**Background**

A supplier of robot grippers to a large car maker needs a bellows vacuum suction cup of the 50 mm class, with a dust filter and a G3/8 male mount. The grippers lift sheet metal and corrugated board off stacks. Dust now reaches the ejectors, and worn cups stop the line. The car maker reopens prices every year.

**Goals**

- Lift 3.3 kg at -60 kPa with a safety factor of two.
- Hold 82 N square to the sheet and 61 N along a dry sheet at -90 kPa.
- Draw the sheet up by at least 10 mm at -60 kPa, and return when vented.
- Seal on sheets that slope by up to 8 degrees at first contact.
- Keep dust of 0.1 mm and larger out of the ejector. If the filter is left out, still stop scraps over 1 mm.
- Let the user change the filter with the cup on the gripper, and renew worn rubber without scrapping the mount.

**Constraints**

- 50,000 cups a year, at a works cost of no more than 5 euros each.
- Port: G3/8 to ISO 1179-1, at least 11 mm deep, spot face 25 mm or wider, mouth no wider than 18 mm. The cup is tightened with a standard open spanner, to 8 N m at most.
- No more than 50 mm from the port face to the free lip. Cups stand at 70 mm centres, so none may grow wider than 68 mm in use.
- No more than 45 g, since one arm carries many cups.
- The rubber must stay on its mount under a 125 N pull, dry or oily.
- 0 to 80 °C, with dust and traces of drawing oil; up to 10 lifts a minute in two shifts.
- The maker has metal cutting, sheet-metal work, rubber and plastics moulding and assembly. It buys castings, extrusions, seals, filter media, wire goods and surface treatment.

---

**1. What the load asks of the cup**

The payload sets the size. 3.3 kg × 9.81 × 2 = 65 N, and at -60 kPa that needs 1,080 mm², a circle of 37 mm. The 82 N at -90 kPa needs only 34 mm. In a bellows cup the narrow waist limits the pull, not the lip, so the waist must be about 37 mm across.

The other loads are 61 N sideways at the lip and a 125 N proof pull on the neck. No motor is involved: air pressure makes the stroke, and the rubber springs back.

**2. One and a half folds**

A flat cup has no fold to close and cannot give 10 mm of stroke. A second full fold, with the same cones and rim, adds about 16 mm. The lip would then stand 63 mm from the port face, against 50 mm allowed. One and a half folds give 47.4 mm.

- The waist is 39.4 mm outside and 35.4 mm inside. Its mean, 37.4 mm, gives 1,100 mm² × 0.06 MPa = 66 N.
- The lip is 52.5 mm across and thins to 0.8 mm at its edge, so that it follows a rough sheet.
- The lower cone is 1.7 mm thick, to fold easily.
- The upper cone is drawn from about 2 mm at the rim to 2.6 mm at the collar, because it carries the load with less movement.
- The rim is 59 mm across and 4 mm high. It acts as a hoop that keeps the fold round.

**3. The filter goes in the fold**

A filter in the 10 mm air bore would have 79 mm² of face and would clog soon. In the thread's end it could be reached only by unscrewing the cup. The fold takes a 54 mm disc with about 1,940 mm² of free face. At 40 % open that is 780 mm², ten times the bore. The disc also stiffens the fold.

It is bought porous polyethylene (HDPE), 1.5 mm thick with 50 µm pores. Its edge sits in a groove 54.3 mm across and 1.1 mm high, so the rubber pinches each face by 0.2 mm to keep dust from passing round it. The user takes the disc out through the waist.

**4. A stop for the fold**

Vacuum also pulls the disc upward. The upper cone runs 8.9 mm out and 7 mm down, and with nothing in the way it would be drawn flat. Ten radial cleats, 2 mm wide, hang under the collar and stop the disc after 3 mm.

- Air passes between them through (63 - 20) × 5.6 = 241 mm², three times the bore.
- The lower fold makes the rest of the stroke. The disc's underside stands at 12.9 mm, and two 1.7 mm walls fold under it. That leaves 9.5 mm, plus 3 mm of rise: 12.5 mm. The stroke is rated at 12.4 mm.
- If the disc takes 5 degrees of the tilt, it rises 20 × tan 5° = 1.7 mm at the cleats' outer ends, inside its 3 mm of room.

**5. Holding rubber to metal without glue**

Bonding the rubber to the fitting in the mould needs primer and a metal insert loaded at every shot, and a worn cup would take the fitting with it. A screwed band clamp adds parts and work. A barbed spigot with a plain ring round the neck costs less and comes apart.

- The neck's free bore is 14 mm and the shank is 16 mm. Inside the 25 mm ring the wall goes from 5.5 to 4.5 mm, an 18 % squeeze that seals.
- The 19 mm barb stands below the ring, inside the thick collar. A pull wedges the rubber between barb and ring.
- An 18.5 mm barb would hold only 116 N with oil, the softest rubber and all sizes loose, against 125 N. The hold grows about as the barb's step over the shank, here 1.5 mm instead of 1.25 mm: 116 × 1.5 / 1.25 = 139 N. If only half of it grew, 128 N would be left.
- The shank is 9.5 mm long and the free bore 8.5 mm. Squeezed rubber grows lengthwise, and the extra 1 mm lets its shoulder spring in behind the barb.

**6. The fitting: light, and sealed on its face**

The fitting has about 7.5 cm³ of metal. In steel it would weigh 59 g, against 45 g allowed for the whole cup; in aluminium 6061-T6 it weighs 20 g. Moulded nylon is cheaper, but it creeps at 80 °C and would let the thread go slack.

The side load gives 61 × 47.4 = 2,890 N mm at the port face. On the thread relief, 14.8 mm outside and 10 mm inside, that is about 11.5 MPa. Tightening to 8 N m pulls with about 8,000 / (0.2 × 16.7) = 2,400 N, another 26 MPa on the relief's 93 mm². With the twist of tightening, at most 8,000 / 504 = 16 MPa, they come to √(37.5² + 3 × 16²) = 47 MPa, against a yield of about 240 MPa. Even tripled by the notch at the relief's root, the 11.5 MPa that comes with each lift stays below this alloy's fatigue strength of about 95 MPa.

The O-ring lies in a face groove, 17 to 22 mm across and 1.55 mm deep, just outside the thread. The flange seats on metal, which fixes the squeeze at 21 %. The ring's crown runs at 19 mm, outside an 18 mm port mouth. 
The flange is 24.5 mm across, so it enters a 25 mm spot face. A 28 mm one, even chamfered, would enter by only 0.6 mm. It is 12 mm high: the top 3 mm stay round under the O-ring's groove, and the 9 mm below have two flats, 22 mm apart, for a standard open spanner, which is about 8 mm thick. On a flange of only 6 mm it would press on the rubber below, which is 27 mm across. The slim, tall flange weighs about 4.6 g more than a 28 mm one of 6 mm, and the whole cup comes to 43 g.

A rimmed wire screen with 0.4 mm openings sits flush in the thread's end and stops scraps when the filter is missing. Its rim's lower lip overhangs the air bore by 0.5 mm all round, so a drift can push it out.

**7. Making the pieces**

- **Fitting:** turned from bar in two set-ups; O-ring groove and flats milled; tumbled and anodised black. A casting would still need its thread, groove and screen seat cut.
- **Bellows:** NBR blended with PVC, of about 50 Shore A, which stands the oil. It is compression moulded in a split cavity round a one-piece core and stretched off warm. The waist must open from 35.4 to 54.3 mm to pass the core, so the flexing corners are rounded. A small tab sits on the lower cone.
- **Neck ring:** injection moulded in PA6, gated at its lower edge.
- **Bought:** filter disc, 16.5 × 2 mm NBR O-ring, and the screen as one rimmed piece of stainless steel.

There are no cables or hoses. Vacuum comes through the port.

**8. Assembly and service**

1. Press the screen into the fitting until flush.
2. Roll the O-ring over the thread into its groove.
3. Put the empty bellows on a tube mandrel, slotted for the cleats, that backs the collar.
4. Pinch the neck and slip the ring down to the collar.
5. Wet the spigot and push it in until the barb snaps home. The estimate is 115 N.
6. Take the cup off the mandrel, spread the waist by half and put the disc in flat. It goes in last, so no pressing force passes through it.
7. Test on a smooth plate at -60 kPa.

In service the disc comes out through the waist with the cup on the gripper. Worn rubber is wetted and pulled off the spigot.

**9. Check against the brief**

| Target | Verdict |
|---|---|
| 3.3 kg, factor two | To be tested; 66 N worked out, 65 N needed |
| 82 N square, 61 N along | To be tested; the second depends on friction |
| Stroke 10 mm and return | To be tested; 12.4 mm rated, about 11.8 mm estimated with the payload hanging |
| Slope 8 degrees | To be tested; 10 degrees estimated |
| Dust 0.1 mm, scraps 1 mm | Dust to be tested: the pores are 50 µm, but the seal at the disc's pinched edge is unproved. Scraps met, by 0.4 mm openings |
| Filter and rubber changed separately | To be tested; both come off without glue or screws, but the waist must be spread from 35.4 to 54 mm for the disc, and the rubber needs a puller |
| G3/8 port, spanner, 8 N m | Met: 10 mm of thread fits in 11 mm, and the 24.5 mm flange enters a 25 mm spot face. 8 N m met, at 47 MPa with the side load, of about 240 MPa. Standard spanner not yet sure: the flats are 9 mm high, for one about 8 mm thick, but at ±0.2 mm they may come out 22.2 mm apart and not enter it; their tolerance must run downward only |
| Height 50 mm | Met; 47.4 mm, or about 48 mm by estimate once the squeezed neck has grown |
| Width 68 mm in use | Met free, at 59 mm; about 60.5 mm estimated under vacuum, to be confirmed |
| Mass 45 g | Met only as drawn; rated 43 g, to which the pieces add up. The thicker disc called for below would bring almost 46 g, unless weight is saved elsewhere |
| Neck holds 125 N | To be tested: first samples get a pull test with oil. By estimate 162 N oily at nominal sizes, 139 N with the softest rubber and all sizes loose. Creep of the PA6 ring and set of the rubber at 80 °C aren't in it and must be worked out before release |
| 0 to 80 °C and duty | Missed by the filter disc, by estimate: once clogged, it bends over the cleats at -90 kPa with 3 MPa, and of the about 5 MPa that it bears at room temperature less than half is left at 80 °C. The rest to be tested |
| 5 euros | Not costed: material, machine time, tools and bought pieces must still be summed for 50,000 a year; served by bar-turned aluminium, bought filter and screen, and a snapped neck instead of a bonded one |

Weak spots that stay open:

- The waist's crease, which stretches most and will set the rubber's life. It folds up to 9,600 times a day in two shifts; the buyer has to say how long it must last, and a cycling test has to show it.
- The screen, which is the tightest point for air: 64 mm² × 38 % = 24 mm² open. The pressure lost there at the ejector's flow is still to be worked out.
- The pull needed to change the rubber, about 180 N even when wet. A puller has to be chosen for it.

To be done next. The model that follows still has the 1.5 mm disc, which holds up its release:

1. Choose a thicker filter disc by its strength at 80 °C, which its maker has to state for a lasting load. It needs a higher groove and costs some stroke or height. At 3 mm the stress would fall to 3 × (1.5 / 3)² = 0.75 MPa, but the disc and the rubber round it would weigh almost 3 g more. Only 2 g are left, so the rest has to be saved on another piece.

design.py (build123d, millimetres) builds the pieces and their assembly, and ends with product, the parts list, where each made piece names the folder of its shop programs. Its other words: bodies: what moves as one, the first standing still; joins: how the copies of a body hold; joints: a tree, each at 0 in the pose drawn; order: each copy with the way it comes from, and how far; show: about six seconds of the product at work; stands: false if it is held, hung or bolted down; mounted: what a wall, door or bench holds; part_of: the larger machine; carries: the load of its use; yearly: how many are made in a year; spec: the ratings, loads, sizes and flows of such a product; turn: leaves its place by turning; tools: tool points with their payload; tolerances: datums, sizes and fits that matter, by piece.

FILE: design.py
"""Bellows suction cup, 50 mm class, 1.5 folds, with filter disc and G3/8 male fitting."""

from math import cos, radians, sin, tan

from build123d import *


# Bellows, outside; heights count from the lip's plane
CUP_H = 35.4
LIP_D = 52.5
LIP_T = 0.8  # the edge is fully rounded
LIP_ANGLE = 30
WAIST_R = 3
LOWER_CONE_ANGLE = 35
FOLD_D = 59
FOLD_Z = 11.6  # underside of the rim
FOLD_H = 4
LAND_RISE = 0.4  # the land on the rim climbs toward the cone
CONE_D = 50.6  # where both cones meet the rim
UPPER_CONE_ANGLE = 38
COLLAR_D = 32.8
COLLAR_Z = 28
COLLAR_BLEND = 3
NECK_D = 27
TAB_W, TAB_L, TAB_H = 1.5, 3.5, 0.6  # square-ended tab that runs from the rim down the lower cone
TAB_TURN = -42

# Bellows, inside
LOWER_WALL = 1.7
WAIST_INNER_R = 4.3
UPPER_WALL_RIM, UPPER_WALL_COLLAR = 2, 2.6
CEILING_Z = 23
NECK_BORE = 14  # drawn free: the shank stretches it 14 % and squeezes its wall 18 % against the ring
NECK_L = 8.5  # of that bore, drawn free
NECK_MOUTH = 1  # lead-in for the barb
BARB_PLAY = 0.2
DISC_PINCH = 0.2  # drawn free: on each face of the disc's edge, so that no dust passes round it
DISC_PLAY = 0.3  # on the diameter of its groove
DISC_LEAD_R = 1.5  # where the cones lead the disc's edge into its groove
INNER_R = 0.5
ROOT_R = 0.3  # in the corners that flex, against tearing
CLEATS, CLEAT_W = 10, 2  # they rib the upper cone and stop the disc before the cone flattens; the air passes between them

# Filter disc
DISC_D = 54
DISC_T = 1.5
DISC_Z = 12.9  # its underside

# Neck ring
RING_H = 4
RING_BORE = 25  # leaves the neck 3 of its 5.5 wall while the barb passes
RING_EDGE = 0.3
RING_BORE_EDGE = 0.5  # and the corners of its groove in the neck
RING_DRAFT = 0.5

# Fitting; heights count from the flange's underside
THREAD_D, THREAD_MINOR, THREAD_PITCH = 16.662, 14.95, 1.337  # G3/8 A, ISO 228-1, for a port to ISO 1179-1
THREAD_L = 10  # with its relief; the thread is cut on the lathe and drawn plain
THREAD_CHAMFER = 1
RELIEF_D, RELIEF_L = 14.8, 1.5
RELIEF_ROOT = 0.4
FLANGE_D, FLANGE_H = 24.5, 12  # enters a spot face of 25
FLANGE_CHAMFER = 0.3
FLATS, FLATS_H = 22, 9  # for a standard open spanner; above them the flange stays round under the O-ring's groove
FLATS_TURN = 36
GROOVE_IN_D, GROOVE_W = 17, 2.5  # the O-ring's groove lies just outside the thread's crests, not under them
GROOVE_DEPTH = 1.55  # squeezes the O-ring 21 % and is 79 % full
BORE_D = 10
BORE_CHAMFER = 0.5
EDGE_BREAK = 0.15

# Spigot. Its barb stands below the ring, inside the thick collar, so a pull wedges the neck between barb and ring.
# The neck goes on wet with about 115 N and holds about 160 N oily and 230 N dry; to change the cup it is pulled off, best wet.
SHANK_D = 16
SNAP_ROOM = 1  # of shank past the free neck: the squeezed neck grows into it, and its shoulder can spring in behind the barb
SHANK_ROOT = 0.5
BARB_D, BARB_L = 19, 5.4
BARB_LEAD, BARB_ANGLE = 4.4, 30  # the tip enters the neck's free bore
BARB_EDGE = 0.7  # on its back and its crest, and in the corner of the rubber that hangs on it
TIP_R = 0.5

# O-ring
# Drawn as fitted, stretched 3 % on its groove's inner wall; it seals on a port whose mouth is 18 or less.
ORING_BORE, ORING_CORD = 16.5, 2

# Screen: a stock rimmed filter disc, whose thin drawn rim is folded over the wire cloth
SEAT_D = 11.5  # H9
RIM_PRESS = 0.1  # the hollow rim gives
RIM_DEPTH = 1.1  # from the end face down to the cloth
RIM_T = 0.2
RIM_LIP_D = 9  # the lower lip overhangs the air bore, so that a drift pushes a clogged screen out
MESH_WIRE, MESH_OPENING = 0.25, 0.4

# Ratings
STROKE = 12.4  # of the lip, reached at -60 kPa
DISC_RISE = 3  # of the fold, until its disc lies on the cleats; the lower fold closes flat for the rest of the stroke
TILT = 10
DISC_TILT = 5  # the fold's share of it, which the cleats leave room for
PAYLOAD_KG = 3.3  # half of the 65 N that it holds at -60 kPa
HOLD_N, SIDE_N = 82, 61  # square to the gripped face and along it, at -90 kPa
PULL_OFF_N = 125  # proof load of the neck on its spigot, dry or oily, 1.5 times the top holding force

FOLD_TOP = FOLD_Z + FOLD_H
CONE_Z = FOLD_TOP + LAND_RISE
CONE_TOP = CONE_Z + (CONE_D - COLLAR_D) / 2 * tan(radians(UPPER_CONE_ANGLE))
CLEAT_Z = DISC_Z + DISC_T + DISC_RISE
SHOULDER_Z = CUP_H - NECK_L
FITTING_TOP = FLANGE_H + THREAD_L
GROOVE_D = GROOVE_IN_D + 2 * GROOVE_W
SHANK_L = NECK_L + SNAP_ROOM
SPIGOT_L = SHANK_L + BARB_L
BARB_TIP_D = BARB_D - 2 * BARB_LEAD * tan(radians(BARB_ANGLE))
RIM_D = SEAT_D + RIM_PRESS
MESH_D = RIM_D - 2 * RIM_T
MESH_T = 2 * MESH_WIRE
RIM_H = RIM_DEPTH + MESH_T + RIM_T
SEAT_FACE_Z = CUP_H + FLANGE_H
TOTAL_H = CUP_H + FITTING_TOP


def polar(length, angle):
    """A step of that length and direction in a section."""
    return Vector(length * cos(radians(angle)), length * sin(radians(angle)))


def crossing(a, angle_a, b, angle_b):
    """Where two lines of a section meet, each given by a point and its direction."""
    along = polar(1, angle_b)
    return a + polar((b - a).cross(along).Z / polar(1, angle_a).cross(along).Z, angle_a)


def corners(sketch, *points):
    """The corners of a section that lie at these points."""
    return [sketch.vertices().sort_by_distance(Vector(point))[0] for point in points]


def make_bellows():
    lip_centre = Vector((LIP_D - LIP_T) / 2, LIP_T / 2)
    lip_top = lip_centre + polar(LIP_T / 2, 90 - LIP_ANGLE)
    lip_under = lip_centre - polar(LIP_T / 2, 90 - LIP_ANGLE)
    rim_root = Vector(CONE_D / 2, FOLD_Z)
    cone_foot, cone_top = Vector(CONE_D / 2, CONE_Z), Vector(COLLAR_D / 2, CONE_TOP)
    waist = crossing(lip_top, -LIP_ANGLE, rim_root, LOWER_CONE_ANGLE)
    groove_floor, groove_roof = DISC_Z + DISC_PINCH, DISC_Z + DISC_T - DISC_PINCH

    # The lower cone has an even wall; the lip thins toward its edge, the upper cone toward the rim.
    lower_inside = rim_root + polar(LOWER_WALL, 90 + LOWER_CONE_ANGLE)
    waist_inside = crossing(lip_top - polar(LOWER_WALL, 90 - LIP_ANGLE), -LIP_ANGLE, lower_inside, LOWER_CONE_ANGLE)
    lower_edge = crossing(lower_inside, LOWER_CONE_ANGLE, Vector(0, groove_floor), 0)
    upper_edge = crossing(cone_foot - polar(UPPER_WALL_RIM, 90 - UPPER_CONE_ANGLE), -UPPER_CONE_ANGLE, Vector(0, groove_roof), 0)
    ceiling_edge = crossing(cone_top - polar(UPPER_WALL_COLLAR, 90 - UPPER_CONE_ANGLE), -UPPER_CONE_ANGLE, Vector(0, CEILING_Z), 0)
    recess, groove = (BARB_D + BARB_PLAY) / 2, (DISC_D + DISC_PLAY) / 2

    with BuildPart() as bellows:
        with BuildSketch(Plane.XZ) as section:
            with BuildLine():
                Polyline(
                    lip_top, waist, rim_root,
                    (FOLD_D / 2, FOLD_Z), (FOLD_D / 2, FOLD_TOP),  # rim
                    cone_foot, cone_top,
                    (COLLAR_D / 2, COLLAR_Z),
                    (RING_BORE / 2, COLLAR_Z), (RING_BORE / 2, COLLAR_Z + RING_H),  # groove for the neck ring
                    (NECK_D / 2, COLLAR_Z + RING_H), (NECK_D / 2, CUP_H),
                    (NECK_BORE / 2, CUP_H), (NECK_BORE / 2, SHOULDER_Z),  # the bore that seals on the shank
                    (recess, SHOULDER_Z), (recess, CEILING_Z),  # room for the barb
                    ceiling_edge, upper_edge,
                    (groove, groove_roof), (groove, groove_floor),  # groove for the filter disc
                    lower_edge, waist_inside, lip_under,
                )
                ThreePointArc(lip_under, (LIP_D / 2, LIP_T / 2), lip_top)
            make_face()
            fillet(corners(section, waist), WAIST_R)
            fillet(corners(section, waist_inside), WAIST_INNER_R)
            fillet(corners(section, cone_top), COLLAR_BLEND)
            fillet(corners(section, lower_edge, upper_edge), DISC_LEAD_R)
            fillet(corners(section, ceiling_edge), INNER_R)
            fillet(corners(section, (recess, SHOULDER_Z)), BARB_EDGE)
            fillet(corners(section, (RING_BORE / 2, COLLAR_Z), (RING_BORE / 2, COLLAR_Z + RING_H)), RING_BORE_EDGE)
            fillet(corners(section, rim_root, (groove, groove_floor), (groove, groove_roof)), ROOT_R)
            chamfer(corners(section, (NECK_BORE / 2, CUP_H)), NECK_MOUTH)
        revolve(axis=Axis.Z)

        # Cleats under the collar; their flat feet run out into the upper cone, over the folded waist
        cleat_in, mid_wall = recess + INNER_R, cone_foot - polar(UPPER_WALL_RIM / 2, 90 - UPPER_CONE_ANGLE)
        toe, head = (crossing(mid_wall, -UPPER_CONE_ANGLE, Vector(0, z), 0) for z in (CLEAT_Z, CEILING_Z))
        with BuildPart(mode=Mode.PRIVATE) as cleat:
            with BuildSketch(Plane.XZ):
                Polygon((cleat_in, CLEAT_Z), toe, head, (cleat_in, CEILING_Z), align=None)
            extrude(amount=CLEAT_W / 2, both=True)
            fillet(cleat.edges().filter_by(Axis.Z), INNER_R)
        with PolarLocations(0, CLEATS):
            add(cleat.part)

        # Tab on the lower cone
        with BuildSketch(Plane((rim_root.X, 0, rim_root.Y)).rotated((0, -LOWER_CONE_ANGLE, 0))):
            with Locations((TAB_H * 2, 0)):  # its upper end runs out inside the rim
                Rectangle(TAB_L + TAB_H * 2, TAB_W, align=(Align.MAX, Align.CENTER))
        extrude(amount=TAB_H, both=True)
    return bellows.part


def make_filter_disc():
    with BuildPart() as disc:
        with BuildSketch():
            Circle(DISC_D / 2)
        extrude(amount=DISC_T)
    return disc.part


def make_neck_ring():
    lean = RING_H * tan(radians(RING_DRAFT))
    with BuildPart() as ring:
        with BuildSketch(Plane.XZ) as section:
            Polygon((RING_BORE / 2 + lean, 0), (NECK_D / 2, 0), (NECK_D / 2 - lean, RING_H), (RING_BORE / 2, RING_H), align=None)
            fillet(section.vertices().sort_by(Axis.X)[:2], RING_BORE_EDGE)
            fillet(section.vertices().sort_by(Axis.X)[-2:], RING_EDGE)
        revolve(axis=Axis.Z)
    return ring.part


def make_fitting():
    groove_floor = FLANGE_H - GROOVE_DEPTH
    relief_top = FLANGE_H + RELIEF_L
    seat_floor = FITTING_TOP - RIM_H
    with BuildPart() as fitting:
        with BuildSketch(Plane.XZ) as section:
            Polygon(
                (BORE_D / 2, -SPIGOT_L), (BARB_TIP_D / 2, -SPIGOT_L),
                (BARB_D / 2, BARB_LEAD - SPIGOT_L), (BARB_D / 2, -SHANK_L),  # barb
                (SHANK_D / 2, -SHANK_L), (SHANK_D / 2, 0),
                (FLANGE_D / 2, 0), (FLANGE_D / 2, FLANGE_H),
                (GROOVE_D / 2, FLANGE_H), (GROOVE_D / 2, groove_floor),  # O-ring groove
                (GROOVE_IN_D / 2, groove_floor), (GROOVE_IN_D / 2, FLANGE_H),
                (RELIEF_D / 2, FLANGE_H), (RELIEF_D / 2, relief_top),
                (THREAD_D / 2, relief_top + (THREAD_D - RELIEF_D) / 2), (THREAD_D / 2, FITTING_TOP),
                (SEAT_D / 2, FITTING_TOP), (SEAT_D / 2, seat_floor), (BORE_D / 2, seat_floor),  # seat for the screen
                align=None,
            )
            chamfer(corners(section, (THREAD_D / 2, FITTING_TOP)), THREAD_CHAMFER)
            chamfer(corners(section, (FLANGE_D / 2, FLANGE_H)), FLANGE_CHAMFER)
            chamfer(corners(section, (BORE_D / 2, -SPIGOT_L)), BORE_CHAMFER)
            chamfer(corners(section, (FLANGE_D / 2, 0), (SEAT_D / 2, FITTING_TOP)), EDGE_BREAK)
            fillet(corners(section, (RELIEF_D / 2, FLANGE_H)), RELIEF_ROOT)
            fillet(corners(section, (SHANK_D / 2, 0), (SHANK_D / 2, -SHANK_L)), SHANK_ROOT)
            fillet(corners(section, (BARB_D / 2, -SHANK_L), (BARB_D / 2, BARB_LEAD - SPIGOT_L)), BARB_EDGE)
            fillet(corners(section, (BARB_TIP_D / 2, -SPIGOT_L)), TIP_R)
        revolve(axis=Axis.Z)

        with BuildSketch():
            Rectangle(2 * FLANGE_D, FLANGE_D)
            Rectangle(FLATS, FLANGE_D, mode=Mode.SUBTRACT)
        extrude(amount=FLATS_H, mode=Mode.SUBTRACT)
    return fitting.part


def make_o_ring():
    with BuildPart() as ring:
        Torus((GROOVE_IN_D + ORING_CORD) / 2, ORING_CORD / 2)
    return ring.part


def make_screen_rim():
    cloth_top, crown = RIM_T + MESH_T, RIM_H - RIM_T
    with BuildPart() as rim:
        with BuildSketch(Plane.XZ) as section:
            Polygon(
                (RIM_LIP_D / 2, 0), (RIM_D / 2, 0), (RIM_D / 2, RIM_H), (BORE_D / 2, RIM_H), (BORE_D / 2, cloth_top),
                (BORE_D / 2 + RIM_T, cloth_top), (BORE_D / 2 + RIM_T, crown), (MESH_D / 2, crown), (MESH_D / 2, RIM_T), (RIM_LIP_D / 2, RIM_T),
                align=None,
            )
            fillet(corners(section, (RIM_D / 2, 0), (BORE_D / 2, RIM_H)), RIM_T)  # the lower fold leads it into its seat
        revolve(axis=Axis.Z)
    return rim.part


def make_mesh():
    # The weave is drawn as a flat grid
    pitch = MESH_WIRE + MESH_OPENING
    count = int(BORE_D / pitch) + 1
    with BuildPart() as mesh:
        with BuildSketch():
            Circle(MESH_D / 2)
            with Locations(*[p for p in GridLocations(pitch, pitch, count, count).local_locations if p.position.length < BORE_D / 2]):
                Rectangle(MESH_OPENING, MESH_OPENING, mode=Mode.SUBTRACT)
        extrude(amount=MESH_T)
    return mesh.part


if __name__ == "__main__":
    assembly = Compound(children=[
        Location((0, 0, CUP_H), (0, 0, FLATS_TURN)) * make_fitting(),  # Fitting-1
        Location((0, 0, SEAT_FACE_Z - GROOVE_DEPTH + ORING_CORD / 2)) * make_o_ring(),  # O-ring-1
        Location((0, 0, TOTAL_H - RIM_H)) * make_screen_rim(),  # Screen rim-1
        Location((0, 0, TOTAL_H - RIM_H + RIM_T)) * make_mesh(),  # Screen mesh-1
        Location((0, 0, 0), (0, 0, TAB_TURN)) * make_bellows(),  # Bellows-1
        Location((0, 0, COLLAR_Z)) * make_neck_ring(),  # Neck ring-1
        Location((0, 0, DISC_Z)) * make_filter_disc(),  # Filter disc-1
    ])

UP, DOWN = [0, 0, 1], [0, 0, -1]
SCREEN = f"rimmed wire cloth filter disc {RIM_D:g} x {RIM_H:g}, opening {MESH_OPENING}, wire {MESH_WIRE}"
FLEXING = {"type": "turn-slide", "on": "fitting", "at": [0, 0, (CONE_Z + CONE_TOP) / 2], "axis": UP, "about": [0, 1, 0],
           "flexes": "Bellows-1", "holds_by": "load"}


def pose(stroke, tilt):
    """Lip and fold at that share of their travel, and at that tilt of the lip."""
    return {"bellows.slide": stroke * STROKE, "fold.slide": stroke * DISC_RISE, "bellows.turn": tilt, "fold.turn": tilt * DISC_TILT / TILT}


product = {
    "name": "Bellows vacuum suction cup 50 mm with filter disc, G3/8 male",
    "yearly": 50000,
    "part_of": "robot vacuum gripper",
    "stands": False,
    "mounted": ["Fitting-1"],
    "pieces": {
        "Fitting": {"folder": "fitting", "material": "aluminium 6061-T6", "finish": "black anodised",
                    "threads": [{"male": True, "d": THREAD_D, "pitch": THREAD_PITCH, "from": [0, 0, FLANGE_H + RELIEF_L], "to": [0, 0, FITTING_TOP]}]},
        "O-ring": {"bought": f"ORING {ORING_BORE}x{ORING_CORD}", "material": "rubber NBR", "finish": "black rubber"},
        "Screen rim": {"bought": SCREEN, "material": "stainless steel 304", "finish": "stainless steel", "grams": 0.23},
        "Screen mesh": {"bought": SCREEN, "material": "stainless steel 304", "finish": "stainless steel", "grams": 0.12},
        "Bellows": {"folder": "bellows", "material": "rubber NBR", "finish": "#262626 rubber"},
        "Neck ring": {"folder": "neck_ring", "material": "PA6", "finish": "#d4de24 plastic"},
        # The air passes through its open pores, which are not drawn
        "Filter disc": {"bought": f"sintered porous polyethylene filter disc {DISC_D} x {DISC_T}, pores 50 um, 40 % open",
                        "material": "HDPE", "finish": "white plastic", "grams": 2},
    },
    # The bellows counts with its lip; its neck stays on the fitting and its rim goes with the disc.
    "bodies": {
        "fitting": ["Fitting-1", "O-ring-1", "Screen rim-1", "Screen mesh-1", "Neck ring-1"],
        "fold": ["Filter disc-1"],
        "lip": ["Bellows-1"],
    },
    "joins": [
        ["Screen rim-1", "Screen mesh-1", "crimp"],
        ["Screen rim-1", "Fitting-1", "press"],
        ["O-ring-1", "Fitting-1", "press"],  # by its own stretch
        # In each of these three the rubber is stretched or pinched past the other piece and springs into place; no arm bends
        ["Bellows-1", "Fitting-1", "snap"],
        ["Neck ring-1", "Bellows-1", "snap"],
        ["Filter disc-1", "Bellows-1", "snap"],
    ],
    # The cup has no drive: vacuum shortens the bellows, the work tilts it, and the rubber springs back.
    # Both travels count from the fitting: the lip makes the whole stroke, the fold about a quarter of it.
    "joints": [
        {"name": "bellows", "moves": "lip", "range": {"slide": [0, STROKE], "turn": [-TILT, TILT]}, **FLEXING},
        {"name": "fold", "moves": "fold", "range": {"slide": [0, DISC_RISE], "turn": [-DISC_TILT, DISC_TILT]}, **FLEXING},
    ],
    "tools": [{"on": "Bellows-1", "at": [0, 0, 0], "payload_kg": PAYLOAD_KG}],
    "carries": [{"on": ["Bellows-1"], "newtons": HOLD_N}],
    "order": [
        {"group": "fitting", "steps": [
            {"put": ["Fitting-1"]},
            {"put": ["Screen rim-1", "Screen mesh-1"], "from": UP, "travel": 5},
            {"put": ["O-ring-1"], "from": UP, "travel": 15},
        ]},
        {"put": ["Bellows-1"]},  # on a tube mandrel, slotted for the cleats, that passes the waist and backs the collar
        {"put": ["Neck ring-1"], "from": UP, "travel": 10},  # over the empty neck, which is pinched
        {"put": ["@fitting"], "from": UP, "travel": 16},  # wet, against the mandrel
        # Off the mandrel, a spreader stretches the waist by half, as the mould's core did. The disc goes in flat on a
        # vacuum pad until the upper cone centres it, and the lower cone closes on its edge all round.
        {"put": ["Filter disc-1"], "from": DOWN, "travel": 20},
    ],
    "show": [
        {"move": pose(0.2, TILT), "seconds": 0.9},
        {"move": pose(0.2, -TILT), "seconds": 1.3},
        {"move": pose(0, 0), "seconds": 0.8},
        {"move": pose(1, 0), "seconds": 1.2},
        {"move": pose(1, 0), "seconds": 0.8},
        {"move": pose(0, 0), "seconds": 1},
    ],
    "tolerances": {
        "Fitting": {"general": "ISO 2768-mK",
                    "datums": [[0, (GROOVE_D + FLANGE_D) / 4 - FLANGE_CHAMFER / 2, FLANGE_H], [0, FLANGE_D / 2, FLANGE_H / 3]],
                    "features": [{"at": [0, SEAT_D / 2, FITTING_TOP - RIM_H / 2], "size": "H9"},
                                 {"at": [0, (GROOVE_IN_D + GROOVE_W) / 2, FLANGE_H - GROOVE_DEPTH], "place": 0.05, "ra": 0.8}]},
    },
    "spec": {
        "size": [FOLD_D, FOLD_D, TOTAL_H],
        "grams": 43,
        "mates": [["Fitting-1", "G3/8"]],
        "celsius": [0, 80],
        "loads": [{"on": "Bellows-1", "newtons": PULL_OFF_N, "way": DOWN, "at": [0, 0, 0]},
                  {"on": "Bellows-1", "newtons": SIDE_N, "way": [1, 0, 0], "at": [0, 0, 0]}],
        "flows": [{"of": "air", "bar": -0.9, "in": [0, 0, 2], "out": [0, 0, TOTAL_H - RIM_DEPTH / 2]}],
    },
}
